**Background**

Small contract shops trim large panels of board, plastic and light alloy, and machine long light-alloy sections. They now move work between two machines and set it up again by hand. They need one long-bed, five-axis milling gantry for both. The maker is a machine-building shop that welds and mills. Its mill takes work no longer than 1.2 m.

**Goals**

- Machine panels 1,500 mm wide, up to 3,500 mm long and 130 mm tall, over their whole top. The work surface carries 900 kg.
- Let panels slide in at the right-hand end from an existing feed table, 780 mm high, or come in over one long side with nothing above that height in the way.
- Hold sections 30 to 100 mm wide, up to 115 mm tall and 3,500 mm long, while a panel stays set up. Cut their top and both upper edges.
- Point the tool anywhere from plumb to level, toward any side.
- Spindle: 5.5 kW, 24,000 rpm, for the shops' ISO 30 holders of up to 3 kg. Eight tools change without a hand.
- Rapid travel of 40 m/min along and across.
- Features within 0.3 mm of their place over a full panel, at a steady 20 °C.

**Constraints**

- 12 machines a year, running two shifts among chips and fine dust.
- Within 6.0 x 2.9 m on the floor and 2.25 m high, under a duct.
- At most 3,200 kg, for the crane.
- 400 V three-phase, 11 kW connected; air at 6 bar; a separate vacuum pump.
- Axes move only while both long sides are closed. An emergency stop lies within 1.5 m of anyone along them.
- Nothing raised may drop when power or air fails.

The designer's answer:

**Four metres of reach in a six-metre bay**

I start with the loads. At 5.5 kW and 24,000 rpm the spindle gives 5,500 / (2π x 400) = 2.2 Nm, which is 274 N at the edge of a 16 mm cutter. I design for 300 N at the tip in any direction. Below about 13,000 rpm the spindle can give 4 Nm, so feeds must be held to that load. The table's 900 kg is a spread load.

A moving table under a fixed bridge would need twice the panel's length, 7 m, and the bay gives 6. So the table stands still and the gantry moves. Its rails could lie on high side walls, which would shorten the legs, but then a panel couldn't come in over the side. I put the rails at 693 mm, below the 780 mm table, and stand the beam on two legs.

The sections need their own place. Clamped on the table they would take the panel's room, so they lie outboard of the far leg, in four air vices on a side frame. The leg and its cables pass inboard of the vices, which puts the fixed jaw at y 1,020 from the table's centre line. The beam therefore overhangs the far leg, and the tool's axis reaches y 1,160 at the limit switch. A 100 mm section needs 1,020 + 100 + 8 = 1,128.

**Straight rails from a short mill**

Bed and beam are welded tube. At 12 a year a casting's pattern would serve few machines, and the mill can't face either piece whole. I mill the rail seats separately: four lengths of 1,200 for each X rail, two of 1,080 for each Y rail. They stand on jack screws, are set in line to 0.02 mm, and are then grouted with epoxy. Welding distortion ends up in the 5 mm of grout. The two pads under the beam must still be faced in one plane, 1,630 apart, so that cut goes out to a shop with a longer mill.

The beam is a 250 x 300 x 8 tube. With the 141 kg of saddle and head (my estimate) 385 mm beyond the far leg, it sags F a²(L + a) / 3EI = 0.006 mm. Bending would allow a smaller tube, but the height spreads the Y rails 220 apart. With the tip 580 below their middle, 300 N puts a couple of 0.8 kN on the rails; at 100 apart it would be 1.7 kN. The loom also runs inside.

A 20 mm steel table top would weigh 940 kg. I use phenolic laminate, about 155 kg, with vacuum channels in two zones under a porous MDF board that the machine skims flat. The laminate's halves are 2,000 long, so their channels must be cut outside too. Seven 50 x 150 x 4 tubes carry it. A 1,500 N share over 1,530 mm gives 287 Nm and about 5 MPa.

**Racks, a screw and two gears without play**

At 40 m/min a screw of 40 mm lead turns at 1,000 rpm. A 40 mm screw 4.7 m long whirls below 500, even with both ends fixed. So X and Y run on helical racks. A pinion moves 160 mm a turn, and 3,000 rpm through 10:1 gives 48 m/min. Two 750 W servos, one on each leg, push with 2 x 2.39 x 10 x 0.95 / 0.0255 = 1.78 kN. Against an estimated 468 kg and the cut, that leaves (1,780 - 300) / 468 = 3.2 m/s². Y has 750 W and 0.89 kN for 141 kg. The gearboxes' 3 arcmin is 0.02 mm at the rack.

Z must lift about 80 kg and cut: 785 + 300 = 1,085 N. A 1 kW servo, a 1.5:1 belt and a 25 x 10 ball screw give 2.55 kN. Set on top of the screw, the servo's plug would end at about 2,240 mm and its cable would bend into the duct, so it hangs beside the screw in the column.

In the head, those 3 arcmin would be 0.18 mm at a tip 205 from the pivot, most of the tolerance. C and A therefore have hollow strain-wave gears. Cutting asks 300 x 0.205 = 62 Nm of each, and a 3 kg tool adds at most 6 on A. The gears are rated at 300 and 140 Nm. A fork holds the spindle's cradle on both sides. With the tool plumb, C's crossed-roller bearing sees 300 x 0.487 = 146 Nm, which I must confirm with its supplier.

Fork and cradle are 6061, milled from solid to save moving mass. Saddle and slide are ground steel flats. Covers are laser-cut, mostly folded sheet; the A and Z motors sit on laser-cut steel plates. Spindle, servos, gears, guides, racks and cylinders are bought.

**Letting work in and keeping people out**

Sliding doors would leave half a side open, less than a 3.5 m panel. Each side has one full-length guard that sinks to 760 mm for loading and rises for work. Two air cylinders of 40 bore lift with 1,357 N against about 775. Spring brakes of 2 x 1,000 N hold it. Panels from the feed table pass a 1,550 x 150 slot and slide over an apron flush with the table.

The tool rack stands under the parked beam, where it takes no table length. Its nine forks come out 260 mm beneath the spindle.

**One loom to the spindle**

Cables and hoses start at a connector and the service unit, and follow closed chains along X, Y and Z to a plug on the slide. From there they lie loose for 1.2 m, down C's hollow shaft and through the left trunnion, so the control turns C 225° each way and no further.

We weld and level the bed, grout the X seats, set legs and beam, then grout the Y seats and fit the saddle. The head is built on its slide at the bench. Table, walls and guards come last. Chiller and air panel draw out to the near side. Changing the spindle means taking off the left arm and trunnion, since its leads pass through them; I accept that for enclosed cables.

**Against the brief**

The model below still lacks the vices' packing blocks and stronger hold, the covers for the X rails and racks, the guards' stop buttons and second panes, the room, lifts and brakes that these panes need, the far side's sheet and the slot's flap, and isn't released without them.

Panel length and height: met; the axis travels 4,482 between X's limit switches, and the tip rises 250 above the table. Panel width: met. A lone limit switch, which must leave room to stop from full speed, would hold the axis 30 mm short of the table's near edge and keep a strip of a 1,500 panel out of a plumb cutter's reach. So a slow-down switch like X's, on an ear of the saddle's shelf, opens first, and the limit switch opens only 4 mm short: a 16 mm cutter reaches 750 - 4 + 8 = 754 mm. Between the two switches lie 35 mm; at a peak of 1,780 / 141 = 12.6 m/s², Y needs 24 to slow from 0.8 to 0.2 m/s, then 1.6 of the last 4 to stop. That leaves the control 12 ms to react, to be confirmed. The legs also pass only 5 mm from the edges of such a panel, so it must lie square and centred. Table load: met on stress, with about 5 MPa in the tubes and 0.8 x 716² / 8 / 5,208 = 10 in the runners on them, against 235. Both ways of loading: met, as the guard sinks 20 below the table and the slot is 50 wider and 20 higher than the largest panel.

Sections: met for size; the vices grip 20 to 120 wide, and the drawn section is 130 tall and 3,900 long. Hold: missed for a 300 N lift at one vice, where friction of about 0.15 gives 2 x 0.15 x 679 = 204 N; it needs toothed jaws or a larger cylinder. Top and upper edges: met for sections taller than the jaws, which stand 90 high. Lower ones would be missed at the four vices, so each vice comes with two packing blocks 25 wide, 20 and 40 high: on both, a section 35 tall stands 35 + 60 - 90 = 5 mm clear, and the moving jaw still holds its lowest 21. Anything lower stays missed there until lower jaws are drawn or the buyer names a least height, and the grip on a raised section is to be tested. A level tool reaches only the near flank, from 55 mm above the section's underside.

Tool angles: met, with 100° each way from plumb. The level axis gets no lower than 105 mm above the table, so edges of thin panels need a plumb or tilted cutter. The control must also keep the head off vices, rack and Z rails; no hard stop does.

Spindle rating: met by the bought unit. Eight tools: met with nine forks; their grip on a 3 kg holder is to be tested. Rapid travel: met at 48 m/min. Accuracy: to be tested with a full-size cut. The gantry's guide blocks sit only 190 apart under a head that hangs 350 ahead. Longer shoes would be stiffer but need longer rails or cost travel; how far the blocks' give moves the tip must be worked out first.

Size: met as drawn, about 5,450 x 2,610 x 2,035 with the wall's buttons, and 2,750 wide once the guards carry theirs. The guards must also move out to let the second panes in behind them; (2,900 - 2,750) / 2 = 75 mm a side is left for that, and whether it is enough must still be drawn. The control cabinet stands apart and isn't in the model; its place is to be agreed with the buyer. Mass: met as drawn; I budget 2,760 kg, though my piece list sums to about 2,850. Second panes as heavy as the guards, 775 N or 79 kg each, make that 2,850 + 2 x 79 = 3,008. Sheet, flap, X covers, stronger lifts and the vices' changes must fit in the 192 kg left, which is to be confirmed by weighing. Power: missed with every motor at full load. Spindle, servos and chiller add up to 5.5 + 4.4 + 0.8 = 10.7 kW, and the 24 V supply adds 0.1, but motors are rated at the shaft: at about 85% efficiency they draw 9.9 / 0.85 + 0.9 = 12.5 kW in all. The control must cap that at 11; what they draw together at work is to be tested. Two 1 kW servos on X would leave it 4.4 m/s², but bring the sum to 5.5 + 4.9 + 0.8 = 11.2 kW. Air: met, as the cylinders are sized for 6 bar. Vacuum pump: met, with an inlet for its hose. Two shifts in dust: to be tested; the guide blocks have wipers, but the X rails and racks lie open from above and need covers, which are still to be drawn.

Closed sides: met for the guards themselves, by switches at both ends of both. Emergency stops: met with the guards up, about 1,240 mm along the side at the farthest, but the near ones sit low, at 585. Missed with a guard down: its buttons lie behind it, though no axis may move then. They must move onto the outer face of its top rail, in reach at 735 and 1,370 mm; how their leads follow its 635 mm of travel must still be worked out. Power or air failure: brakes on Z, C, A and the guards, and check valves on the vices; to be tested on the first machine. Three gaps remain for the risk assessment: a person can reach over a raised guard, whose top is at 1,395 mm, in under the far one, and through the panel slot. Each guard needs a second pane that rises from behind it, so that the stop buttons stay free, the far side a fixed sheet beneath, and the slot a flap switched like the guards. To sink with its guard a pane can be no taller than the guard's 640 mm, and ends at 1,395 + 640 = 2,035 at most; whether that is enough must be worked out to ISO 13857, and lifts and brakes sized for the panes' weight.

design.py (build123d, millimetres) builds the pieces and their assembly, and ends with product, the parts list, where each made piece names the folder of its shop programs. Its other words: bodies: what moves as one, the first standing still; joins: how the copies of a body hold; joints: a tree, each at 0 in the pose drawn; stops: copies that meet at the end of a range; couples: gears, screws, belts and cables; cables: drawn only; order: each copy with the way it comes from, and how far; show: about six seconds of the product at work; slings: cloth or cord fast to two bodies; carries: the load of its use; yearly: how many are made in a year; spec: the ratings, loads, sizes and flows of such a product; drives: what moves each axis; tools: tool points with their payload. Part 1 of 7:

FILE: design.py
"""Long-bed five-axis milling gantry: welded bed, moving beam, saddle, slide and fork head."""

import math
from functools import cache
from itertools import pairwise, product as every

from build123d import *


# ---------------------------------------------------------------- sizes: bed
TABLE_L, TABLE_W, TABLE_T, TABLE_Z = 4000, 1500, 30, 780
SPOIL_T, SPOIL_BEVEL = 10, 2  # the table's porous top board, and its lead-in for a sheet
GRID_T = TABLE_T - SPOIL_T
GRID_RIBS, GRID_RIB, GRID_SPINE, GRID_DEPTH, VACUUM_HOSE = (32, 60), (1400, 14), 40, 8, 50  # count and pitch; length and width
SIDE = (120, 200, 8)  # tube: wide, high, wall
SIDE_X, SIDE_Y, SIDE_TOP = (-2490, 2430), 825, 665
SIDE_BOTTOM, SIDE_INNER, SIDE_OUTER = SIDE_TOP - SIDE[1], SIDE_Y - SIDE[0] / 2, SIDE_Y + SIDE[0] / 2
BED_LEG, TIE = (120, 120, 6), (100, 100, 5)
LEG_XS = [-2080 + 1350 * k for k in range(4)]
BASE_Z, FOOT_Y, FOOT_D, FOOT_STUD = 110, 700, 80, 20
FOOT_PLATE = (140, 240, 20)
TIE_TOP = BASE_Z + TIE[1]
RUNNER, RUNNER_YS = (50, 25), (250, 690)
RUNNER_TOP = TABLE_Z - TABLE_T
SUPPORT, SUPPORT_TOP = (50, 150, 4), RUNNER_TOP - RUNNER[1]
SUPPORT_XS = [-2108, *(-1392 + 673 * k for k in range(6))]
INNER_RUNNER_X, OUTER_RUNNER_X = (-2505, 2810), (SUPPORT_XS[0] - SUPPORT[0] / 2, TABLE_L / 2)
TABLE_SCREW_XS, TABLE_SINK = (-840, 0, 840), 9  # on each section
BEARER, APRON_T, APRON_LIP, APRON_STUD_Y, APRON_STUD = 28, 2, 18, 600, (4, 35)
BEARER_XS = ((-2435, -2040), (2040, 2385, 2730))
APRON_XS = ((INNER_RUNNER_X[0], -TABLE_L / 2 - 2), (TABLE_L / 2 + 2, INNER_RUNNER_X[1]))
APRON_TOP = RUNNER_TOP + BEARER + APRON_T  # flush with the table and with the slot's sill
APRON_NOTCH = (52, (585, 675))  # for a post of the tool rack and its hoses
FRAME = (60, 60, 5)  # tube of the outriggers and end frames
HALF_FRAME = FRAME[0] / 2
STRINGER_YS = ((-600, 600), (-600, -200, 600))
SILL_Y = (-830, 1410)
UPRIGHT_YS = ((-615, 615, 1380), (-800, 615, 1380))
UPRIGHT_TOP = SUPPORT_TOP - FRAME[1]
END_CAP_T, VENT, ACCESS = 10, 6, 12  # a screw in a tube clamps one wall, and goes in through the other

# ---------------------------------------------------------------- sizes: side frame and its vices for long sections
OUTRIGGER_XS = [-1480 + 1220 * k for k in range(4)]
OUTRIGGER_TOP = SIDE_BOTTOM - FRAME[1]  # so low that the loom and the X chain lie under the cutter's reach
SIDE_FRAME_X, SIDE_FRAME_YS, SIDE_FRAME_TOP = (-2400, 2210), (1050, 1340), 730
SIDE_RAIL, SIDE_RAIL_OFF, SIDE_RAIL_SCREW_XS = 30, 15, (-2350, 2180)
SIDE_RAIL_YS = [y + SIDE_RAIL_OFF for y in SIDE_FRAME_YS]
VICE_XS = [-1412 + 1024 * k for k in range(4)]
VICE_W, VICE_T, VICE_Y, VICE_HOOK = 50, 25, (990, 1370), (15, 22)
VICE_Z = SIDE_FRAME_TOP + SIDE_RAIL
VICE_FOOT, VICE_GRIP, VICE_FEED_Y = 45, 18, 1470  # height of the base's feet, and of what their screws clamp; where the air hoses rise
JAW_T, JAW_H, JAW_GROOVE = 30, 90, (16, 8)
JAW_Y = VICE_Y[0] + JAW_T / 2  # so near the table that the plumb cutter passes the far flank of the widest section
VICE_STEPS, MOVING_JAW = [20 * k for k in range(6)], (15, 80)  # the cylinder is moved in for sections from 120 down to 20 wide
VICE_CYLINDER_Y, VICE_CYLINDER, VICE_BORE, VICE_STROKE, VICE_OPEN, YOKE_T = 1190, (54, 70), 40, 25, 22, 10  # its rod end; square, long
WORK_X, WORK, WORK_BEVEL = (-1830, 2070), (120, 130, 3), 12
WORK_Y, WORK_Z = JAW_Y + (JAW_T + WORK[0]) / 2, VICE_Z + VICE_FOOT + VICE_T
TROUGH_X, TROUGH_Y, TROUGH = (-290, 2200), 956, (126, 50, 2)
LOOM_DUCT, LOOM_DUCT_Y, LOOM_INLET_X, LOOM_HOLE = (80, 80, 3), 1195, 1950, 50
SETTER_X, SETTER_Z, SETTER_EARS = -1950, 700, 32
CONNECTOR_HOLES, INLET_REACH, INLET_PORTS = 70, 130, (45, 100)

# ---------------------------------------------------------------- sizes: walls, posts and guards
WALL_XS, WALL_Y, WALL_W, WALL_T, SKIN = (-2515, 2815), 285, 2390, 20, 2
WALL_Z, SEAM_Z = (100, 1830), TABLE_Z
LOWER_H, UPPER_H = SEAM_Z - WALL_Z[0], WALL_Z[1] - SEAM_Z
LOWER_Z, UPPER_Z, POST_Z = WALL_Z[0] + LOWER_H / 2, SEAM_Z + UPPER_H / 2, sum(WALL_Z) / 2
WALL_BAR, WALL_CORE, LONG_BEND_R = 30, WALL_T - 2 * SKIN, 4
WALL_SCREW_Y = (WALL_W - WALL_BAR) / 2
LOWER_SCREW_ZS = (260, 615)
UPPER_SCREW_ZS = (POST_Z, *(2 * POST_Z - z for z in LOWER_SCREW_ZS))
SLOT_W, SLOT_H, STIFFENER_Z = 1550, 150, 1400
POST_T, POST_LAP, POST_SIDE, POST_CHAMFER, POST_FRONT, POST_LIP = 3, 30, 47, 30, 60, 18
POST_HOLE, POST_HOLE_Z = 12, 820
GUARD_X, GUARD_L, GUARD_H, GUARD_BAY, PROFILE = sum(WALL_XS) / 2, 5190, 640, 1272, 50
GUARD_OFF, GUARD_Z, GUARD_LIFT = 85, 120, 635  # its middle lies GUARD_OFF beyond the wall's end
LIFT_OFF = 25  # and so far the cylinders' middle
GUARD_YS, LIFT_YS = ([WALL_Y + s * (WALL_W / 2 + off) for s in (-1, 1)] for off in (GUARD_OFF, LIFT_OFF))
GUARD_RAIL_ZS = (PROFILE / 2, GUARD_H - PROFILE / 2)
STILE_XS = [GUARD_BAY * k for k in range(-2, 3)]
GUARD_HANG_X, SLOT_DEPTH, SLOT_LIP, PANE_T, PANE_GRIP = 2578, 13, 3, 8, 10
LIP_HOLES = {PROFILE: 14.5, SIDE_RAIL: 9}  # let a screw's head down to the slot's bottom
LIFT = (50, 48, 1700)  # barrel of the rodless cylinder
LIFT_BORE, LIFT_CARRIAGE, LIFT_BRAKE, LIFT_GROOVE, LIFT_SCREW_Z = 40, (17, 120), (30, 70), (36, 40), 800
CARRIAGE_Z = GUARD_Z + GUARD_RAIL_ZS[1]
GUARD_BRACKET, GUARD_BRACKET_ZS = (61, 12, 10, 50), (-15, 15)  # reach, thickness of foot and arm, height
GUARD_PIN, GUARD_FLOAT = (12, 25, 10, 16), 6  # ISO 7379: shoulder, its length, thread, its length; how far it slides each way
RACK_GUARD_L, RACK_GUARD_OUT, RACK_GUARD_ZS, RACK_GUARD_SCREWS = 1275, 77, (625, 656, 760), ((-300, 0, 300), 637)
RACK_GUARD_XS = [GUARD_X + RACK_GUARD_L * (k - 1.5) for k in range(4)]
STOP_BUTTON_AT, GUARD_BUTTON_AT, BUTTON_EAR = ((-250, 1300), (900, 1300)), ((-500, 1200), (1200, 1200)), 44  # on the left wall
STOP_BUTTON_XS, STOP_BUTTON_Z = (-1300, 400, 1800), 585  # along both sides, under the raised guards

# ---------------------------------------------------------------- sizes: service unit
UNIT_AT, UNIT = (2425, -405, TIE_TOP), (650, 700, 415)
UNIT_LIP, UNIT_SCREW_X = 25, 250
CHILLER_X, CHILLER, CHILLER_PANEL = -95, (400, 560, 222), (440, 3)  # so low that it slides out under the bed's side
UNIT_RUNNER, UNIT_RUNNER_Y, UNIT_RUNNER_XS = 25, (-340, 260), (-245, 55, 180, 270)
DRAWER_Z = SKIN + UNIT_RUNNER
VENT_HOOD, VENT_HOOD_Y, VENT_HOODS = (100, 35), -125, ((-244, 300), (205, 150))  # wide, high; x and length of each
DRAWER_X, AIR_PANEL = 225, (140, (-UNIT[1] / 2, 200), 6)
REGULATOR_Y, VALVES_Y, UNIT_BOARD_YS, HOSE_PORTS = -290, -150, (30, 120), ((120, 200), (230, 200))
REGULATOR_EAR, GAUGE_Z, VALVES_EAR, VALVES, VALVE_PITCH = 60, 135, 88, 8, 18
PANEL_TOP = DRAWER_Z + AIR_PANEL[2]
CHILLER_WINDOW = ((CHILLER_X - CHILLER[0] / 2 - 2, CHILLER_X + CHILLER[0] / 2 + 2), (DRAWER_Z - 1, DRAWER_Z + CHILLER[2] + 2))
DRAWER_WINDOW, DOOR_LAP, DOOR_SCREW_ZS = ((DRAWER_X - 75, DRAWER_X + 75), (DRAWER_Z - 1, 260)), 16, (60, 220)
GROMMET, DUCT_GROMMET = (60, 68, 76), (44, LOOM_HOLE, 58)  # bore, groove and flange
CLINCH_HOLE = 5.4  # for an M4 self-clinching nut

# ---------------------------------------------------------------- sizes: guides, racks and drives
# Profile rails to ISO 12090: rail width, height, screw, counterbore depth; block width, height, length, holes along and across, screw.
GUIDES = {25: (23, 22, 6, 9, 70, 36, 84, 45, 57, 8), 20: (20, 17.5, 5, 8.5, 44, 30, 77.5, 36, 32, 5)}
BLOCK_FLANGE, PLAY = 14, 0.05
RAIL_PITCH = 120  # a screw in every second hole of the 25 rails
RACK, RACK_PITCH_LINE, RACK_SCREW, RACK_SINK, MODULE = 24, 22, 8, 7, 2
TOOTH_PITCH, PINION_TEETH, PRESSURE = 20 / 3, 24, 21  # across the 19.53 deg helix; the teeth are drawn straight
PINION_R = PINION_TEETH * TOOTH_PITCH / (2 * math.pi)
PINION_DROP, PINION_W, PINION_HUB, PINION_RECESS, END_WASHER = 50, 26, (40, 10), (30, 7.5), (28, 6.6, 3)
BACKLASH, MESH_SET = 0.025, 1  # each gearbox slides so far both ways, to set that backlash and to take up wear
GEARBOX_FLANGE, GEARBOX_HOLES, GEARBOX_PILOT, GEARBOX_H, GEARBOX_SHAFT, GEARBOX_RATIO = (124, 84, 10), (104, 60), 80, 100, (20, 42), 10
# Servo flanges: pilot, bolt circle, screw, flange thickness, shaft, shaft length.
SERVO_FLANGES = {80: (70, 90, 6, 10, 19, 40), 60: (50, 70, 5, 7, 14, 30)}
SERVOS = {"X": (80, 115), "Y": (80, 115), "Z": (80, 180), "C": (80, 160), "A": (60, 122)}  # flange, length
PLUG_D, PLUG_H = 22, 14
BELT_PITCH, BELT_BACK, PITCH_LINE, PULLEY_RIM = 5, 1.8, 0.57, 1.5  # HTD 5M
BELTS = {"Z": (24, 36, 365, 15), "C": (24, 48, 350, 15), "A": (20, 40, 500, 9)}  # motor teeth, driven teeth, length, width
TENSION = 2  # each motor plate slides so far both ways, to take its belt and to tension it
WASHERS = {5: (10, 5.3, 1), 6: (12, 6.4, 1.6)}  # ISO 7089
# A switch sees the rack or the slide, and opens where that ends. The far Y switch opens 30 before its buffer, and full speed needs 26 to stop.
# In X, and at Y's near end, a slow-down switch opens 45 or 39 before the buffer and limits the speed to 200 mm/s,
# from which the limit switch, 4 before it, stops the axis.
SWITCH_L, SWITCH_GAP, X_SWITCH_OFFS, Y_SWITCH_OFF, Y_SLOW_OFF = 62, 1.5, (79, 120), 77, 112
# Rail seats stand on jack screws, are set straight, level and in line to 0.02, and are then grouted; the mill is too short for bed and beam
GROUT, JACK_XS, JACK_L = 5, (-450, 0, 450), 20
BUFFER = (25, 10)


def belt_span(axis):
    """Centre distance of a belt's two pulleys."""
    small, large, length, _ = BELTS[axis]
    straight = length - BELT_PITCH * (small + large) / 2
    return (straight + math.sqrt(straight**2 - 2 * (BELT_PITCH * (large - small) / math.pi) ** 2)) / 4


# ---------------------------------------------------------------- sizes: X axis and legs
GANTRY_X, X_RANGE = -2330, (-5, 4485)
X_SEAT, X_SEAT_Y, SEAT_SHOULDER = (1200, 120, 25), 837, 2  # in lengths that fit the mill
X_SEAT_XS = [SIDE_X[0] + X_SEAT[0] * (k + 0.5) for k in range(4)]
X_SEAT_SCREWS, X_RACK_SCREWS = (-480, -240, 0, 240, 480), (-500, -300, -100, 100, 300, 500)
X_JACK_YS = (786, 860)
X_RAIL_Y, X_RAIL_Z, X_RAIL_L = 805, SIDE_TOP + GROUT + X_SEAT[2] - SEAT_SHOULDER, 4 * X_SEAT[0]
X_RAIL_X = SIDE_X[0] + X_RAIL_L / 2
X_RACK_X, X_RACK_BACK = (GANTRY_X - 12 * TOOTH_PITCH, GANTRY_X + 684 * TOOTH_PITCH), 894
X_STOP, X_STOP_SCREWS, X_STOP_Z, BUFFER_Z = (120, 150, 10), (30, 630), 675, 737
SHOE_Z, X_BLOCK_X = X_RAIL_Z + GUIDES[25][5], 95
# A leg's origin lies over its rail, under the middle of its shoe.
SHOE_L, SHOE_Y, SHOE_T, SHOE_FLOOR, SHOE_SHOULDER = 310, (-50, 90), 25, 15, (12, 4)
X_PINION_Y = X_RACK_BACK - RACK_PITCH_LINE - PINION_R - X_RAIL_Y
X_SWITCHES, SHOE_EDGE_XS = [(-off, X_RACK_BACK - RACK / 2 - X_RAIL_Y) for off in X_SWITCH_OFFS], (100, 135)
LEG_H, LEG_LEAN, LEG_X, WEB_T, RIB = 316, 11, (-150, 151), 10, (130, 15)
LEG_COVER_ZS, LEG_COVER_DROP, LEG_COVER_LIP = (-115, 0, 115), 12, 20
LEG_FLANGE, BEAM_PAD, BEAM_PAD_Y = (240, 15), (200, 110, 15), 10
LEG_SCREWS, LEG_DOWELS, LEG_LOOM_Y = list(every((-70, 70), (-20, 45))), [(-40, 45), (40, 45)], 8
LEG_FLANGE_X, LEG_FLANGE_Z = -2360, SHOE_Z + SHOE_T + LEG_H
PENDANT_T, BRACKET_SHEET = 4, 3
PENDANT_AT, PENDANT_STEM, PENDANT_SHELF, PENDANT_FOOT = (3, 825), (32, 105), (82, 8), (70, 14)
X_CHAIN_AT, X_CHAIN_ENDS, CHAIN_DROP = 60, (-10, -2190), 60  # x of the bend; of the fixed and the moving end; how far that hangs under its bracket
LOOM_BEND = 55  # the loom rises so close beside the far leg that it passes the vices

# ---------------------------------------------------------------- sizes: beam and Y axis
BEAM, BEAM_X, BEAM_Y, BEAM_L = (250, 300, 8), LEG_FLANGE_X - GROUT, 210, 2210
BEAM_BOTTOM = LEG_FLANGE_Z + LEG_FLANGE[1] + BEAM_PAD[2]
BEAM_Z, BEAM_TOP, BEAM_FACE = BEAM_BOTTOM + BEAM[1] / 2, BEAM_BOTTOM + BEAM[1], BEAM_X + BEAM[0] / 2
DIAPHRAGM_YS, PLUG_WELD_YS, PLUG_WELD_ZS, DIAPHRAGM_T = (-872, -105, 745, 1292), (-105, 745), (1238, 1262, 1286), 6
BEAM_COVER_LIP, BEAM_COVER_SCREW, BEAM_COVER_TOP_XS, COVER_T = 22, 11, (-15, 15), 1.5
Y_RANGE, Y_RAIL_ZS, Y_SEAT_L, Y_SEAT_T = (-1900, 40), (1150, 1370), 1080, 20  # seats in lengths that fit the mill
Y_SEAT_YS = [BEAM_Y + s * Y_SEAT_L / 2 for s in (-1, 1)]
LOWER_SEAT, UPPER_SEAT, SEAT_HEAD = (-22, 48), (-45, 55), (38, 30)  # across, from the rail's middle; the head that carries the rack
Y_SEAT_FACE, Y_SEAT_GRIP = BEAM_FACE + GROUT, 11
Y_SEAT_SCREW_OFF, Y_JACK_OFFS, Y_GROUT = 27, (17, 38), (-14, 45)  # beside each rail, toward the beam's middle
Y_SEAT_SCREWS, Y_RACK_SCREWS = (-420, -180, 180, 420), (-450, -270, -90, 90, 270, 450)
Y_RACK_BACK, Y_RACK_Z = Y_SEAT_FACE + SEAT_HEAD[1], Y_RAIL_ZS[1] + UPPER_SEAT[1]
Y_STOP, Y_STOP_Z, Y_STOP_SCREWS, STRIKER = (35, 20, 60), 1260, 20, (56, 40, 40)
LANE_X, DUCT_Y, DUCT, DUCT_FLANGE, DUCT_SCREW_YS = -2420, (-610, 268, 465), (101, 31.5), 22, (-560, -170, 220)
DUCT_EAR, HOOD_Y, HOOD_R, HOOD_HOLE_Y = (55, 60), -772, 92, -730
CHAIN_SKIN, CHAIN_WALL, CHAIN_TAB = 1.5, 3, 30  # the links' lids; thickness and length of an end tab
CHAINS = {"X": (114, 118, 50), "Y": (96, 118, 30), "Z": (76, 86, 22)}  # wide, outer radius, high
Y_CHAIN_AT, Y_CHAIN_ENDS = 1225, (270, 1140)  # the chain follows the saddle to the far end

# ---------------------------------------------------------------- sizes: tool rack, which stands on the bed's left end, under the parked beam
TOOL_STROKE, TOOL_PITCH, TOOL_STATIONS, TOOL_Z = 260, 100, 9, 924
TOOL_RAIL_X, TOOL_RAIL_Y, TOOL_RAIL_PITCH = (-2505, -2167), 520, 60
RACK_POST, RACK_POST_Y, RACK_POST_SCREWS = 50, 615, 28
RACK_ARM_X, RACK_ARM_Y, RACK_ARM_Z = (-2510, TOOL_RAIL_X[1]), (495, 645), (1070, 1085)
TOOL_BLOCK_X = (sum(TOOL_RAIL_X) - TOOL_STROKE) / 2
TOOL_BAR, TOOL_BAR_X, FORK_T, FORK_SCREW_Y = (1084, 40, 30), -2315, 8, 16
CARRIER_W, CARRIER_PAD, CARRIER_ARM, CARRIER_SCREWS = 44, (56, 14), (4, 40), 10
TOOL_CYLINDER_X, TOOL_CYLINDER_Y, TOOL_HOSE_Y = -2198, 565, 660
TOOL_CYLINDER, TOOL_CYLINDER_SCREWS = (300, 36, 20, 10), ((-2455, -14), (-2265, 14))  # long, square, bore, rod
ROD_END_X, ROD_PLATE_T, ROD_PLATE_ZS = TOOL_CYLINDER_X + 6, 6, (-30, -14)
GROOVE_Z, GROOVE_R, HOLDER_R = -11.1, 22.15, 25  # ISO 30 to ISO 7388-1, from the gauge plane

# ---------------------------------------------------------------- sizes: saddle, column and Z axis
# From here on the origin is the point where the C and A axes cross.
PIVOT = (-1980, 1150, 1235)
GROUND_OFF = 0.5  # saddle and slide are flat bars, ground on both faces
SADDLE_W, SADDLE_T, SADDLE_Z, Y_BLOCK_Y, SADDLE_SINK = 200, 25 - GROUND_OFF, (-125, 720), 55, 8.5
SADDLE_BACK = Y_SEAT_FACE + Y_SEAT_T + GUIDES[25][5] - PIVOT[0]
SADDLE_FACE = SADDLE_BACK + SADDLE_T
SADDLE_WINDOW = ((18, 71), 688)
CLAMP_HOLE, CLAMP_Y, SADDLE_CLAMP_ZS, SLIDE_CLAMP_ZS = 7, 47, (25, 590), (460, 590)  # hold saddle and slide on the mill, and take their slings
Y_RACK_Y = (PIVOT[1] - 296 * TOOTH_PITCH, PIVOT[1] + 13 * TOOTH_PITCH)
Y_PINION_X, Y_SWITCH_X = Y_RACK_BACK - RACK_PITCH_LINE - PINION_R - PIVOT[0], Y_RACK_BACK - RACK / 2 - PIVOT[0]
COLUMN_BACK, COLUMN_SIDE_T, COLUMN_BAR, REAR_T = -316, 10, 16, 6
SHELF_Z, SHELF_SCREW_YS, SIDE_FOOT_XS = (221, 241), (-45, -15, 15, 45), (-288, -220)
SHELF_EAR = (-252, 125)  # carries the slow-down switch: where it begins, and how far out it reaches
COLUMN_SIDE_Y, COLUMN_BAR_Y = SADDLE_W / 2 - COLUMN_SIDE_T / 2, SADDLE_W / 2 - COLUMN_SIDE_T - COLUMN_BAR / 2
BAR_SIDE_ZS, BAR_FRONT_ZS, REAR_SCREW_ZS = [342 + 87 * k for k in range(5)], (290, 410, 470, 650), (270, 480, 690)
REAR_WINDOW = ((-88, -42), (374, 426))
TOP_FRONT, TOP_T, TOP_SCREW_YS, TOP_WINDOW = -112, 25, (-80, -40, 85), (92, 86)
TOP_Z = SADDLE_Z[1] + TOP_T
CAP_Z, CAP_SCREW_XS, CAP_SCREW_Z, CAP_STRIP_H = (727, 800), (-305, -252, -203, -160), 735, 16
CLIP_XS, CLIP_MID_XS, CLIP_ZS = (-303, -274, -245), (-308, -256), (257, 382, 712)  # the column's flanks are tapped for hose clips and a dust hose's bracket
Y_BRACKET_X, Y_BRACKET_Y, Y_BRACKET_Z, Y_BRACKET_WALL, Y_BRACKET_SCREW_YS = -504, (-100, 20), 371, 60, (-65, -10)
Z_RANGE, Z_RAIL_Y, Z_RAIL_Z, Z_RAIL_PITCH, Z_BLOCK_ZS = (-350, 3), 72, (-120, 700), 60, (400, 650)
Z_SCREW_X, Z_SCREW_D, Z_LEAD = SADDLE_FACE + 28, 25, 10
Z_MOTOR_X, Z_BELT_Z = Z_SCREW_X - belt_span("Z"), 764
Z_PLATE, Z_PLATE_SCREWS = (100, 132, 8), (60, 110)
NUT_D, NUT_Z, NUT_FLANGE, NUT_SCREWS = 40, (632, 687), (62, 48, 10), 18  # DIN 69051 form B
NUT_HOUSING_H, NUT_HOUSING_SCREWS = 38, list(every((-26, 26), (656, 668)))
HOUSING_W, END_HOUSING_Z, END_HOUSING_SCREWS = 66, (247, 290), (54, 29)
Z_BUFFER, Z_BUFFER_Z = (38, 26, 20), 262
TOP_BEARING, END_BEARING, RETAINER, LOCK_NUT = (15, 35, 22), (15, 32, 9), (56, 30, 4, 46), (25, 8)
NIP, FLOAT = 0.1, 1  # the top bearing stands proud under its retainer; a floating bearing has room behind it
Z_SWITCH_AT, Z_SWITCH_NOTCH = (-42, 351), ((-52, -22), (330, 350), 5)
BOARD_CORNER, BOARD_PLUG_Y, BOARD_INPUT_XS, BOARD_LINK_XS = 3, 18, (-27, -9, 9, 27), (-20, 20)
BOARD, BOARD_HOLES, BOARD_AT, SPACER_H = (90, 60, 1.6), (80, 50), (-262, 560), 6

# ---------------------------------------------------------------- sizes: slide, cover and C axis
SLIDE_BACK = SADDLE_FACE + GUIDES[20][5]
SLIDE_T, SLIDE_Z, SLIDE_WEB = 30 - GROUND_OFF, (247, 695), 6.5
SLIDE_FACE = SLIDE_BACK + SLIDE_T
SLIDE_RIB, SLIDE_RIB_TOP, SLIDE_RIB_SCREW_ZS = (45, 20), 660, (380, 440, 510, 580, 640)  # one over each rail
FORK_TOP, C_FLANGE, C_PILOT, C_BOLTS, PILOT_H, RELIEF = 240, (140, 20), 100, 78, 3, 0.5
C_FACE = FORK_TOP + C_FLANGE[1]
# Strain-wave units: housing, output, height of the output's step, of the housing, input shaft, its bore, its top; output and housing bolt circles, screw, pilot.
WAVES = {"C": (170, 135, 15, 60, 59, 46, 97, 122, 158, 6, C_PILOT), "A": (110, 85, 10, 38, 38, 29, 66, 77, 102, 4, 60)}
WAVE_RATIO = 100
C_HOUSING_FRONT, C_HOUSING_H, C_HOUSING_R, C_PLATE_T = 112, 100, 20, 10
C_HOUSING_SCREWS, C_PLATE_SCREWS = list(every((-82, -48, 48, 82), (280, 322))), [(-98, -42), (-98, 42), (85, -75), (101, -12)]
C_DOWELS, C_WINDOW = [(-65, 301), (65, 301)], ((-62, -26), 30)  # the window shows the belt, to be tensioned
C_MOTOR_ANGLE = 36
C_MOTOR_AT = tuple(belt_span("C") * along(math.radians(C_MOTOR_ANGLE)) for along in (math.cos, math.sin))
C_BELT_Z, C_PLATE_Z = 342, C_FACE + C_HOUSING_H
SLEEVE, SLEEVE_Z = (40, 2), (247, 385)
HEAD_COVER_Z, HEAD_COVER_FRONT, HEAD_COVER_R, HEAD_COVER_T, EDGE_D = (247, 710), 155, 1200, 2, 12
COVER_INNER = SADDLE_W / 2 - HEAD_COVER_T
COVER_SCREWS, STAY_SCREW = [(-85, 310), (75, 290)], (-90, 460)
STAY_SCREW_Y, STAY_SCREW_ZS, COVER_BLOCK = 91, (450, 470), (34, 14, 40)
CHAIN_ARM_Z, CHAIN_ARM_SCREW_ZS, HEAD_PLUG, HEAD_PLUG_Z, HEAD_PLUG_EAR = (505, 605), (515, 595), (72, 28), (505, 555), 30
Z_CHAIN_AT, Z_CHAIN_ENDS = (-26, 697), (518, 603)
HANGER_T, HANGER_XS, HANGER_ZS, HANGER_SCREW_XS = 8, (-142, -108, -78), (485, 535, 703), (-135, -120)

# ---------------------------------------------------------------- sizes: fork, A axis and spindle
FORK_R, GAP, BRIDGE_Z, FORK_FILLET = 72, 68, 125, 11
RIGHT_ARM_X, WEB_X, RIGHT_LID = 142, (114, 122), (71, 7)
LEFT_ARM_X, LEFT_POCKET_X, LEFT_LID = -118, -100, (62, 32)
RIGHT_POCKET, LEFT_POCKET, POCKET_TOP, POCKET_R = 56, 44, 222, 21
RIGHT_LID_SCREWS, LEFT_LID_SCREWS = [(y, z) for y, z in every((-65, 65), (0, 105, 200))], [(y, z) for y, z in every((-56, 56), (0, 105))] + [(-30, 233), (30, 233)]
SEAL_D, SEAL_GROOVE, SEAL_OFF = 2, (2.6, 1.5), 3
BAY_X, BAY_Y, BAY_Z = (-55, WEB_X[0]), -46, (131, 226)  # the motor's bay in the bridge
BAY_LID_SCREWS, SHIELD_SCREWS = list(every((-61, 121), (165, 195))), list(every((-40, 40), (-40, 40)))
BAY_LID, BAY_LID_AT, BAY_FILTER = (196, 111), (30, 181.5), (150, 72, 5)
A_MOTOR_Y, A_PLATE, A_PLATE_SCREWS = 18, (78, 60, 6), (64, 28)
A_MOTOR_Z = math.sqrt(belt_span("A") ** 2 - A_MOTOR_Y**2)
A_BELT_X, ARM_SCREWS, ARM_DOWELS, ARM_WAY = 133, list(every((-56, 56), (148, 212))), [(-56, 180), (56, 180)], (-24, 173, 36)
CRADLE_X, CRADLE_Y, CRADLE_H, CRADLE_STEP = 66, (-45, 60), 65, (35, 92)
TRUNNION_D, TRUNNION_BOLTS, TRUNNION_ANGLES, TRUNNION_T, DRIVE_FLANGE_T = 132, 120, (55, 75, 105, 125), 12, 10
A_BEARING, A_BEARING_X, TRUNNION_BORE, STOP_PIN_R = (50, 80, 16), -80, 36, 52
TRUNNION_SINK = 5.5
A_SEAT = A_BEARING[1] + 0.03  # the arm slides onto the bearing, which is bonded where the A gear leaves it
DOWELS = {"Leg dowel": (8, 24), "Arm dowel": (6, 20), "Housing dowel": (8, 24), "Stop pin": (12, 20)}
DOWEL_SLOT_TRAVEL, DOWEL_SLOT_PLAY, DOWEL_DEPTH = 1, 0.03, 14  # the second dowel of C housing and fork arm stands in a slot
A_RANGE, C_RANGE = (-10, 190), (-225, 225)  # A is 90 with the tool plumb
SPINDLE_D, SPINDLE_REAR, SPINDLE_FLANGE, SPINDLE_BOLTS, SPINDLE_NOSE, GAUGE = 90, 105, (116, 35), 104, (84, 20), 115
SPINDLE_OUTLET, LEAD_WAY = (30, 8), (34, 25)  # the spindle's leads leave its side, and pass a slot through the cradle's side as it slides in
SLOT_FILLER = (20, 10)  # sponge that shuts the slot's mouth against chips
TOOL_X, TOOL_L = PIVOT[0] - TOOL_STROKE, 90

# Metric threads, coarse but for the fine M12 x 1: pitch, tap drill, clearance hole, counterbore, key.
THREADS = {3: (0.5, 2.5, 3.4, 6.5, 2.5), 4: (0.7, 3.3, 4.5, 8, 3), 5: (0.8, 4.2, 5.5, 9.5, 4), 6: (1, 5, 6.6, 11, 5), 8: (1.25, 6.8, 9, 14, 6),
    10: (1.5, 8.5, 11, 18, 8), 12: (1, 11, 13, 20, 10), 20: (2.5, 17.5, 22, 33, 17)}
LEAD_IN = 0.5

# ---------------------------------------------------------------- patterns and features
WAYS = {"+x": (1, 0, 0), "-x": (-1, 0, 0), "+y": (0, 1, 0), "-y": (0, -1, 0), "+z": (0, 0, 1), "-z": (0, 0, -1)}
BELOW, ABOVE = (Align.CENTER, Align.CENTER, Align.MAX), (Align.CENTER, Align.CENTER, Align.MIN)
CUT = Mode.SUBTRACT
SIDES = (-1, 1)


def on(way, level, points=((0, 0),)):
    """Places on the face that looks along way at that level; a point is the two other coordinates, in the order x, y, z."""
    k = "xyz".index(way[1])
    return [Location(Plane((*p[:k], level, *p[k:]), x_dir=(0, 1, 0) if k == 0 else (1, 0, 0), z_dir=WAYS[way])) for p in points]


def facing(way, level, points=((0, 0),)):
    """The same on an upright face, with each place's y pointing up."""
    return [Location(Plane(at.position, x_dir=Vector(0, 0, 1).cross(Vector(WAYS[way])), z_dir=WAYS[way])) for at in on(way, level, points)]


def flanks(y, points):
    """Places on both faces that lie y off the middle."""
    return on("-y", -y, points) + on("+y", y, points)


def within(frames, places):
    return [frame * place for frame in frames for place in places]


def ring(d, count, start=0, at=(0, 0)):
    return [polar(d / 2, start + 360 * k / count, at) for k in range(count)]


def polar(r, angle, at=(0, 0)):
    return at[0] + r * math.cos(math.radians(angle)), at[1] + r * math.sin(math.radians(angle))


def corners(a, b, at=(0, 0)):
    return [(at[0] + s * a / 2, at[1] + t * b / 2) for s, t in every(SIDES, SIDES)]


def row(values, across=0):
    return [(v, across) for v in values]


def spaced(length, pitch):
    count = math.ceil(length / pitch)
    return [pitch * (k - (count - 1) / 2) for k in range(count)]


def both(size):
    return -size / 2, size / 2


def mid(span):
    return (span[0] + span[1]) / 2


def size(span):
    return span[1] - span[0]


def block(xs, ys, zs, mode=Mode.ADD):
    with Locations((mid(xs), mid(ys), mid(zs))):
        Box(abs(size(xs)), abs(size(ys)), abs(size(zs)), mode=mode)


def boss(places, d, height):
    with Locations(*places):
        Cylinder(d / 2, height, align=ABOVE)


def drill(places, d, depth):
    with Locations(*places):
        Cylinder(d / 2, depth, align=BELOW, mode=CUT)


def seat(places, d, depth):
    """A bore that locates something, with its lead-in."""
    drill(places, d, depth)
    with Locations(*places):
        Cone(d / 2, d / 2 + LEAD_IN, LEAD_IN, align=BELOW, mode=CUT)


def tap(places, thread, depth):
    """Blind tapped holes: the drill runs on past the thread."""
    drill(places, thread, depth)
    drill(places, THREADS[thread][1], depth + 2.5 * THREADS[thread][0])


def clear(places, thread, depth, sunk=0):
    """Clearance holes, counterbored so deep."""
    drill(places, THREADS[thread][2], depth)
    if sunk:
        drill(places, THREADS[thread][3], sunk)


def slot(places, d, depth, travel, angle=0):
    """Holes that are drawn out so far both ways at that angle, to tension a belt or to set a mesh."""
    with BuildSketch(*map(Plane, places)) as slots:
        SlotCenterToCenter(2 * travel, d, rotation=angle)
    extrude(slots.sketch, -depth, mode=CUT)


def hole_and_slot(places, d):
    """For two dowels in line along x of their places: the reamed hole locates, and the slot, which points at it, only keeps the piece from turning."""
    drill(places[:1], d, DOWEL_DEPTH)
    slot(places[1:], d + DOWEL_SLOT_PLAY, DOWEL_DEPTH, DOWEL_SLOT_TRAVEL)


def tight(d):
    """The reamed hole that an m6 pin is pressed into."""
    return round(d - (0.02 if d < 10 else 0.03), 2)


def tube_section(w, h, wall):
    with BuildSketch(Plane.YZ) as section:
        RectangleRounded(w, h, 2 * wall)
        RectangleRounded(w - 2 * wall, h - 2 * wall, wall, mode=CUT)
    return section.sketch


def lathe_section(points):
    """Half a section about z, from (radius, z) points."""
    with BuildSketch(Plane.XZ) as section:
        Polygon(*points, align=None)
    return section.sketch


def outline(plane, points):
    """A polygon; a third number in a point rounds that corner."""
    with BuildSketch(plane) as section:
        Polygon(*(p[:2] for p in points), align=None)
        for x, y, r in (p for p in points if len(p) == 3):
            fillet(section.vertices().sort_by_distance((x, y, 0))[0], r)
    return section.sketch


def folded(plane, points, t, radius=None):
    """Section of a sheet along its middle line, bent at that inner radius or at one thickness."""
    line = [Vector(p) for p in points]
    normals = [(b - a).normalized().rotate(Axis.Z, 90) for a, b in pairwise(line)]
    mitres = [normals[0], *((m + n) / (1 + m.dot(n)) for m, n in pairwise(normals)), normals[-1]]
    turns = [0, *(math.copysign(1, m.cross(n).Z) for m, n in pairwise(normals)), 0]
    faces = [[(*tuple(p + m * side * t / 2)[:2], *([(radius or t) + t * (1 - side * turn) / 2] if turn else []))
        for p, m, turn in zip(line, mitres, turns)] for side in SIDES]
    return outline(plane, faces[0] + faces[1][::-1])


def channel(plane, w, heights, t, radius=None):
    """A folded U, w wide outside, that stands on 0; a negative height folds down, none leaves that side flat."""
    z = math.copysign(t / 2, sum(heights))
    legs = [[(s * (w - t) / 2, z), (s * (w - t) / 2, h)] if h else [(s * w / 2, z)] for s, h in zip(SIDES, heights)]
    return folded(plane, legs[0][::-1] + legs[1], t, radius)


def pan(length, width, ends, sides, t):
    """A sheet folded at its two ends and its two sides, with open corners."""
    extrude(channel(Plane.XZ, length, ends, t), width / 2 - 2.2 * t, both=True)
    extrude(channel(Plane.YZ, width, sides, t), length / 2 - 2.2 * t, both=True)


def arm_outline(plane, r, top, corner=0):
    """Round below, about the A axis, and square above."""
    with BuildSketch(plane) as section:
        Circle(r)
        Rectangle(2 * r, top, align=(Align.CENTER, Align.MIN))
        if corner:
            fillet(section.vertices().group_by(Axis.Y)[-1], corner)
    return section.sketch


def slotted_points(side):
    """Outline of a T-slot profile: a slot in each face."""
    k, h = side / PROFILE, side / 2
    flank = [(4.1, 0), (4.1, SLOT_LIP), (10, SLOT_LIP), (10, 9), (7.5, SLOT_DEPTH)]
    face = [(h - 2 * k, -h), (h, 2 * k - h)] + [(h - d * k, -w * k) for w, d in flank] + [(h - d * k, w * k) for w, d in flank[::-1]]
    return [p for x_y in (lambda x, y: (x, y), lambda x, y: (-y, x), lambda x, y: (-x, -y), lambda x, y: (y, -x)) for p in (x_y(*q) for q in face)]


def slotted_holes(side):
    """Its core hole, and in the large profile a hollow in each corner: place and diameter."""
    return [((0, 0), THREADS[8][1])] + [(at, 9) for at in corners(0.72 * side, 0.72 * side) if side == PROFILE]


def slotted_section(side):
    with BuildSketch(Plane.YZ) as section:
        Polygon(*slotted_points(side), align=None)
        for at, d in slotted_holes(side):
            with Locations(at):
                Circle(d / 2, mode=CUT)
    return section.sketch


# ---------------------------------------------------------------- bed: a weldment of sawn tube; each length lies along its own x
def make_tube(section, length, vented=False):
    with BuildPart() as tube:
        extrude(tube_section(*section), length / 2, both=True)
        if vented:
            drill(on("+y", section[0] / 2), VENT, section[2])
    return tube.part


RACK_GUARD_HOLES = [(x + s, RACK_GUARD_SCREWS[1]) for x, s in every(RACK_GUARD_XS, RACK_GUARD_SCREWS[0])]
STOP_BUTTON_HOLE_XS = [x + s * BUTTON_EAR for x, s in every(STOP_BUTTON_XS, SIDES)]


def make_side_member():
    with BuildPart() as member:
        extrude(tube_section(*SIDE), size(SIDE_X) / 2, both=True)
        drill(on("+z", SIDE[1] / 2, row(x + s - mid(SIDE_X) for x, s in every(X_SEAT_XS, X_SEAT_SCREWS))), 8, SIDE[2])
        for d, holes in ((6, RACK_GUARD_HOLES), (4, row(STOP_BUTTON_HOLE_XS, STOP_BUTTON_Z))):
            drill(on("-y", -SIDE[0] / 2, [(x - mid(SIDE_X), z - mid((SIDE_BOTTOM, SIDE_TOP))) for x, z in holes]), d, SIDE[2])
        drill(on("-z", -SIDE[1] / 2), VENT * 2, SIDE[2])
    return member.part


def make_end_cap():
    with BuildPart() as cap:
        with BuildSketch():
            RectangleRounded(SIDE[0], SIDE[1], 2 * SIDE[2])
        extrude(amount=END_CAP_T)
        drill(on("+z", END_CAP_T, [(s * X_STOP_SCREWS[0], X_STOP_SCREWS[1] - SIDE_TOP + SIDE[1] / 2) for s in SIDES]), 8, END_CAP_T)
    return cap.part


def make_bed_leg():
    return make_tube(BED_LEG, SIDE_BOTTOM - BASE_Z, vented=True)


def make_tie():
    with BuildPart() as tie:
        extrude(tube_section(*TIE), SIDE_INNER, both=True)
        drill(on("-z", -TIE[1] / 2, row((-FOOT_Y, FOOT_Y))), FOOT_STUD + 4, TIE[2])
        drill(on("-z", -TIE[1] / 2), VENT * 2, TIE[2])
    return tie.part


FOOT_PLATE_Y = SIDE_Y + BED_LEG[0] / 2 + 10 - FOOT_PLATE[1] / 2


def make_foot_plate():
    with BuildPart() as plate:
        Box(*FOOT_PLATE, align=BELOW)
        drill(on("+z", 0, [(0, FOOT_Y - FOOT_PLATE_Y)]), FOOT_STUD, FOOT_PLATE[2])
    return plate.part


def make_table_support():
    return make_tube(SUPPORT, 2 * SIDE_INNER)


def make_runner(span):
    with BuildPart() as runner:
        Box(size(span), *RUNNER, align=ABOVE)
        drill(on("+z", RUNNER[1], row(s * TABLE_L / 4 + x - mid(span) for s, x in every(SIDES, TABLE_SCREW_XS))), 8, RUNNER[1])
    return runner.part


def make_inner_runner():
    return make_runner(INNER_RUNNER_X)


def make_outer_runner():
    return make_runner(OUTER_RUNNER_X)


def make_apron_bearer():
    with BuildPart() as bearer:
        Box(TABLE_W - 6 * APRON_T, BEARER, BEARER, align=ABOVE)
        clear(on("+z", BEARER, row((-APRON_STUD_Y, APRON_STUD_Y))), APRON_STUD[0] + 1, BEARER)
    return bearer.part


STRINGER_XS = ((WALL_XS[0] + FRAME[0], LEG_XS[0] - TIE[0] / 2), (LEG_XS[-1] + TIE[0] / 2, WALL_XS[1] - FRAME[0]))
END_RAIL_YS = [(ys[0] - HALF_FRAME, ys[1] + HALF_FRAME) for ys in UPRIGHT_YS]
END_FRAME_XS = (WALL_XS[0] + HALF_FRAME, WALL_XS[1] - HALF_FRAME)
OUTRIGGER_Y = (SIDE_INNER, SIDE_FRAME_YS[1] + HALF_FRAME)
OUTRIGGER_POST_Z = (OUTRIGGER_TOP, SIDE_FRAME_TOP - FRAME[1])


def make_left_stringer():
    return make_tube(FRAME, size(STRINGER_XS[0]), vented=True)


def wall_holes(points):
    """For M6 screws that clamp a frame tube's upper wall from inside."""
    clear(on("+z", HALF_FRAME, points), 6, FRAME[2])
    drill(on("-z", -HALF_FRAME, points), ACCESS, FRAME[2])


def make_right_stringer():
    with BuildPart() as stringer:
        extrude(tube_section(*FRAME), size(STRINGER_XS[1]) / 2, both=True)
        wall_holes(row(UNIT_AT[0] + x - mid(STRINGER_XS[1]) for x in UNIT_RUNNER_XS[::3]))
    return stringer.part


def make_sill():
    return make_tube(FRAME, size(SILL_Y))

def make_upright():
    with BuildPart() as upright:
        extrude(tube_section(*FRAME), (UPRIGHT_TOP - TIE_TOP) / 2, both=True)
        wall_holes(row(z - mid((TIE_TOP, UPRIGHT_TOP)) for z in LOWER_SCREW_ZS))
        drill(on("+y", HALF_FRAME), VENT, FRAME[2])
    return upright.part


def make_left_end_rail():
    return make_tube(FRAME, size(END_RAIL_YS[0]))


def make_right_end_rail():
    return make_tube(FRAME, size(END_RAIL_YS[1]))


def make_outrigger_pad():
    return make_tube(FRAME, SIDE[0])


def make_outrigger():
    return make_tube(FRAME, size(OUTRIGGER_Y))


def make_outrigger_post():
    with BuildPart() as post:
        extrude(tube_section(*FRAME), size(OUTRIGGER_POST_Z) / 2, both=True)
        drill(on("+y", HALF_FRAME, row((-CONNECTOR_HOLES, CONNECTOR_HOLES))), 5, FRAME[2])
        drill(on("-z", -HALF_FRAME), 5, FRAME[2])  # earth screw, on a spot kept free of paint
    return post.part


def make_rung():
    return make_tube(FRAME, size(SIDE_FRAME_YS) - FRAME[0], vented=True)


def make_frame_tube():
    with BuildPart() as tube:
        extrude(tube_section(*FRAME), size(SIDE_FRAME_X) / 2, both=True)
        drill(on("+z", HALF_FRAME, row((x - mid(SIDE_FRAME_X) for x in (*VICE_XS, *SIDE_RAIL_SCREW_XS)), SIDE_RAIL_OFF)), 5, FRAME[2])
        drill(on("+y", HALF_FRAME, row(SETTER_X + s * SETTER_EARS - mid(SIDE_FRAME_X) for s in SIDES)), 5, FRAME[2])
        drill(on("+y", HALF_FRAME, row(x - mid(SIDE_FRAME_X) for x in STOP_BUTTON_HOLE_XS)), 4, FRAME[2])
    return tube.part


def tab_holes(axis):
    return both(CHAINS[axis][0] - 26)


def make_trough():
    with BuildPart() as trough:
        extrude(channel(Plane.YZ, TROUGH[0], (TROUGH[1],) * 2, TROUGH[2], LONG_BEND_R), size(TROUGH_X) / 2, both=True)
        clear(on("+z", TROUGH[2], [(X_CHAIN_ENDS[0] - CHAIN_TAB / 2 - mid(TROUGH_X), y) for y in tab_holes("X")]), 5, TROUGH[2])
    return trough.part


def make_loom_duct():
    """Takes the loom from the connector and the service unit to the X chain's fixed end."""
    with BuildPart() as duct:
        extrude(tube_section(*LOOM_DUCT), size(TROUGH_X) / 2, both=True)
        drill(on("+z", LOOM_DUCT[1] / 2, [(LOOM_INLET_X - mid(TROUGH_X), 0)]), LOOM_HOLE, LOOM_DUCT[2])
    return duct.part


def make_foot():
    with BuildPart() as foot:
        r = FOOT_D / 2
        revolve(lathe_section([(0, 0), (r, 0), (r, 7), (r - 6, 11), (16, 17), (14, 24), (FOOT_STUD / 2, 24), (FOOT_STUD / 2, BASE_Z + 25), (0, BASE_Z + 25)]), Axis.Z)
    return foot.part


# ---------------------------------------------------------------- table and aprons
TABLE_SCREWS = list(every(TABLE_SCREW_XS, [s * y for s, y in every(SIDES, RUNNER_YS)]))


def make_table_section():
    """One vacuum zone: a spine and its ribs lead from the port to the whole underside of the spoil board."""
    with BuildPart() as table:
        (count, pitch), (length, width) = GRID_RIBS, GRID_RIB
        Box(TABLE_L / 2, TABLE_W, GRID_T, align=ABOVE)
        with BuildSketch(Plane.XY.offset(GRID_T)):
            Rectangle((count - 1) * pitch, GRID_SPINE)
            with GridLocations(pitch, 0, count, 1):
                SlotOverall(length, width, rotation=90)
        extrude(amount=-GRID_DEPTH, mode=CUT)
        drill(on("+z", GRID_T), VACUUM_HOSE, GRID_T)
        clear(on("+z", GRID_T, TABLE_SCREWS), 8, GRID_T, TABLE_SINK)
    return table.part


def make_spoil_board():
    """Through-dyed MDF with a sealed rim: the vacuum draws the sheet down through it, and the machine skims it flat."""
    with BuildPart() as board:
        Box(TABLE_L / 2, TABLE_W, SPOIL_T, align=ABOVE)
        chamfer(board.edges().group_by(Axis.Z)[-1], SPOIL_BEVEL)
    return board.part


ZONE_VALVE_H = 120


def make_zone_valve():
    """Hangs under the table by its spigot."""
    with BuildPart() as valve:
        boss(on("+z", 0), VACUUM_HOSE - 0.2, GRID_T - GRID_DEPTH)
        boss(on("-z", 0), 80, ZONE_VALVE_H - 30)
        boss(on("-z", 0), VACUUM_HOSE, ZONE_VALVE_H)
        boss(on("+y", 30, [(0, -45)]), 45, 60)  # coil
        drill(on("+z", GRID_T), VACUUM_HOSE - 6, GRID_T + ZONE_VALVE_H)
    return valve.part


def make_vacuum_inlet():
    """The pump's hose plugs into its end; the two zones' hoses leave its underside."""
    with BuildPart() as inlet:
        block(both(2 * CONNECTOR_HOLES + 20), both(56), (0, 5))
        block(both(2 * CONNECTOR_HOLES - 30), both(56), (0, INLET_REACH))
        drill(on("+z", INLET_REACH), VACUUM_HOSE, INLET_REACH - 15)
        clear(on("+z", 5, row((-CONNECTOR_HOLES, CONNECTOR_HOLES))), 5, 5)
    return inlet.part


def apron_studs(end):
    return [(x - mid(APRON_XS[end]), s * APRON_STUD_Y) for x, s in every(BEARER_XS[end], SIDES)]


def make_left_apron():
    with BuildPart() as apron:
        end, (depth, ys) = -size(APRON_XS[0]) / 2, APRON_NOTCH
        extrude(channel(Plane.YZ, TABLE_W, (-APRON_LIP,) * 2, APRON_T), -end, both=True)
        for s in SIDES:
            block((end, end + depth), [s * y for y in ys], (-APRON_T, 0), CUT)
        drill(on("+z", 0, apron_studs(0)), APRON_STUD[0], APRON_T)
    return apron.part


def make_right_apron():
    """A sheet slides over it from the slot to the table: its ends are folded down, and its studs lie flush."""
    with BuildPart() as apron:
        pan(size(APRON_XS[1]), TABLE_W, (-APRON_LIP,) * 2, (-APRON_LIP,) * 2, APRON_T)
        drill(on("+z", 0, apron_studs(1)), APRON_STUD[0], APRON_T)
    return apron.part


# ---------------------------------------------------------------- X guides
X_RACK_XS = [x + s for x, s in every(X_SEAT_XS, X_RACK_SCREWS) if X_RACK_X[0] < x + s < X_RACK_X[1]]


def make_x_seat():
    """One milled channel takes the rail against one shoulder and the rack against the other."""
    with BuildPart() as bar:
        Box(*X_SEAT, align=ABOVE)
        bed = X_SEAT[2] - SEAT_SHOULDER
        block(both(X_SEAT[0]), (X_RAIL_Y - GUIDES[25][0] / 2 - X_SEAT_Y, X_RACK_BACK - X_SEAT_Y), (bed, X_SEAT[2]), CUT)
        clear(on("+z", bed, row(X_SEAT_SCREWS, SIDE_Y - X_SEAT_Y)), 8, bed, sunk=9)
        tap(on("+z", bed, row(spaced(X_SEAT[0], RAIL_PITCH), X_RAIL_Y - X_SEAT_Y) + row(X_RACK_SCREWS, X_RACK_BACK - RACK_SCREW - X_SEAT_Y)), 6, 15)
        drill(on("+z", X_SEAT[2], [(x, y - X_SEAT_Y) for x, y in every(JACK_XS, X_JACK_YS)]), 6, X_SEAT[2])
    return bar.part


def make_grout(length, across, screws, jacks):
    """Epoxy, poured between a row of seats and the tube."""
    with BuildPart() as grout:
        block(both(length), across, (0, GROUT))
        drill(on("+z", GROUT, screws), 8, GROUT)
        drill(on("+z", GROUT, jacks), 6, GROUT)
    return grout.part


def make_x_grout():
    return make_grout(X_RAIL_L, both(SIDE[0] - 4 * SIDE[2]), row(x + s - X_RAIL_X for x, s in every(X_SEAT_XS, X_SEAT_SCREWS)),
        [(x + s - X_RAIL_X, y - SIDE_Y) for x, s, y in every(X_SEAT_XS, JACK_XS, X_JACK_YS)])


def make_rack_guard():
    """Closes the bed's near side up to the raised guard, and catches chips; y runs from the side member's face."""
    with BuildPart() as gutter:
        (low, floor, top), inner, outer = RACK_GUARD_ZS, -SKIN / 2, SKIN / 2 - RACK_GUARD_OUT
        extrude(folded(Plane.YZ, [(inner, low), (inner, floor), (outer, floor), (outer, top)], SKIN, LONG_BEND_R), RACK_GUARD_L / 2 - 0.5, both=True)
        clear(on("+y", 0, row(*RACK_GUARD_SCREWS)), 6, SKIN)
    return gutter.part


def make_x_stop():
    with BuildPart() as stop:
        with BuildSketch():
            RectangleRounded(*X_STOP[:2], 8)
        extrude(amount=X_STOP[2])
        with Locations(*on("+z", X_STOP[2], [(s * X_STOP_SCREWS[0], X_STOP_SCREWS[1] - X_STOP_Z) for s in SIDES])):
            CounterSinkHole(THREADS[8][2] / 2, 9, counter_sink_angle=90)
        drill(on("+z", X_STOP[2], [(0, BUFFER_Z - X_STOP_Z)]), 6, X_STOP[2])
    return stop.part


STOP_POST_X = (GANTRY_X + X_RANGE[1] + SHOE_L / 2 + BUFFER[1], SIDE_X[1] + END_CAP_T)


def make_stop_post():
    """Carries a right-hand buffer, so that the head stays clear of the end wall."""
    with BuildPart() as post:
        Cylinder(BUFFER[0] / 2, size(STOP_POST_X), align=ABOVE)
        tap(on("-z", 0) + on("+z", size(STOP_POST_X)), 6, 12)
    return post.part


# ---------------------------------------------------------------- side frame and vices
SIDE_RAIL_ENDS = [x - mid(SIDE_FRAME_X) for x in SIDE_RAIL_SCREW_XS]


def make_side_rail():
    with BuildPart() as rail:
        extrude(slotted_section(SIDE_RAIL), size(SIDE_FRAME_X) / 2, both=True)
        clear(on("+z", SIDE_RAIL / 2, row([x - mid(SIDE_FRAME_X) for x in VICE_XS] + SIDE_RAIL_ENDS)), 5, SIDE_RAIL)
        drill(on("+z", SIDE_RAIL / 2, row(SIDE_RAIL_ENDS)), LIP_HOLES[SIDE_RAIL], SLOT_LIP)
    return rail.part


JAW_SCREW_XS, VICE_CYLINDER_SCREWS = (-14, 14), [(-17, 15), (17, 55)]
MOVING_JAW_Y, VICE_AXIS_Z = WORK_Y + WORK[0] / 2, WORK_Z + VICE_CYLINDER[0] / 2
YOKE_Y, VICE_GUIDES = MOVING_JAW_Y + MOVING_JAW[0] - VICE_CYLINDER_Y, row((-19, 19), 19)
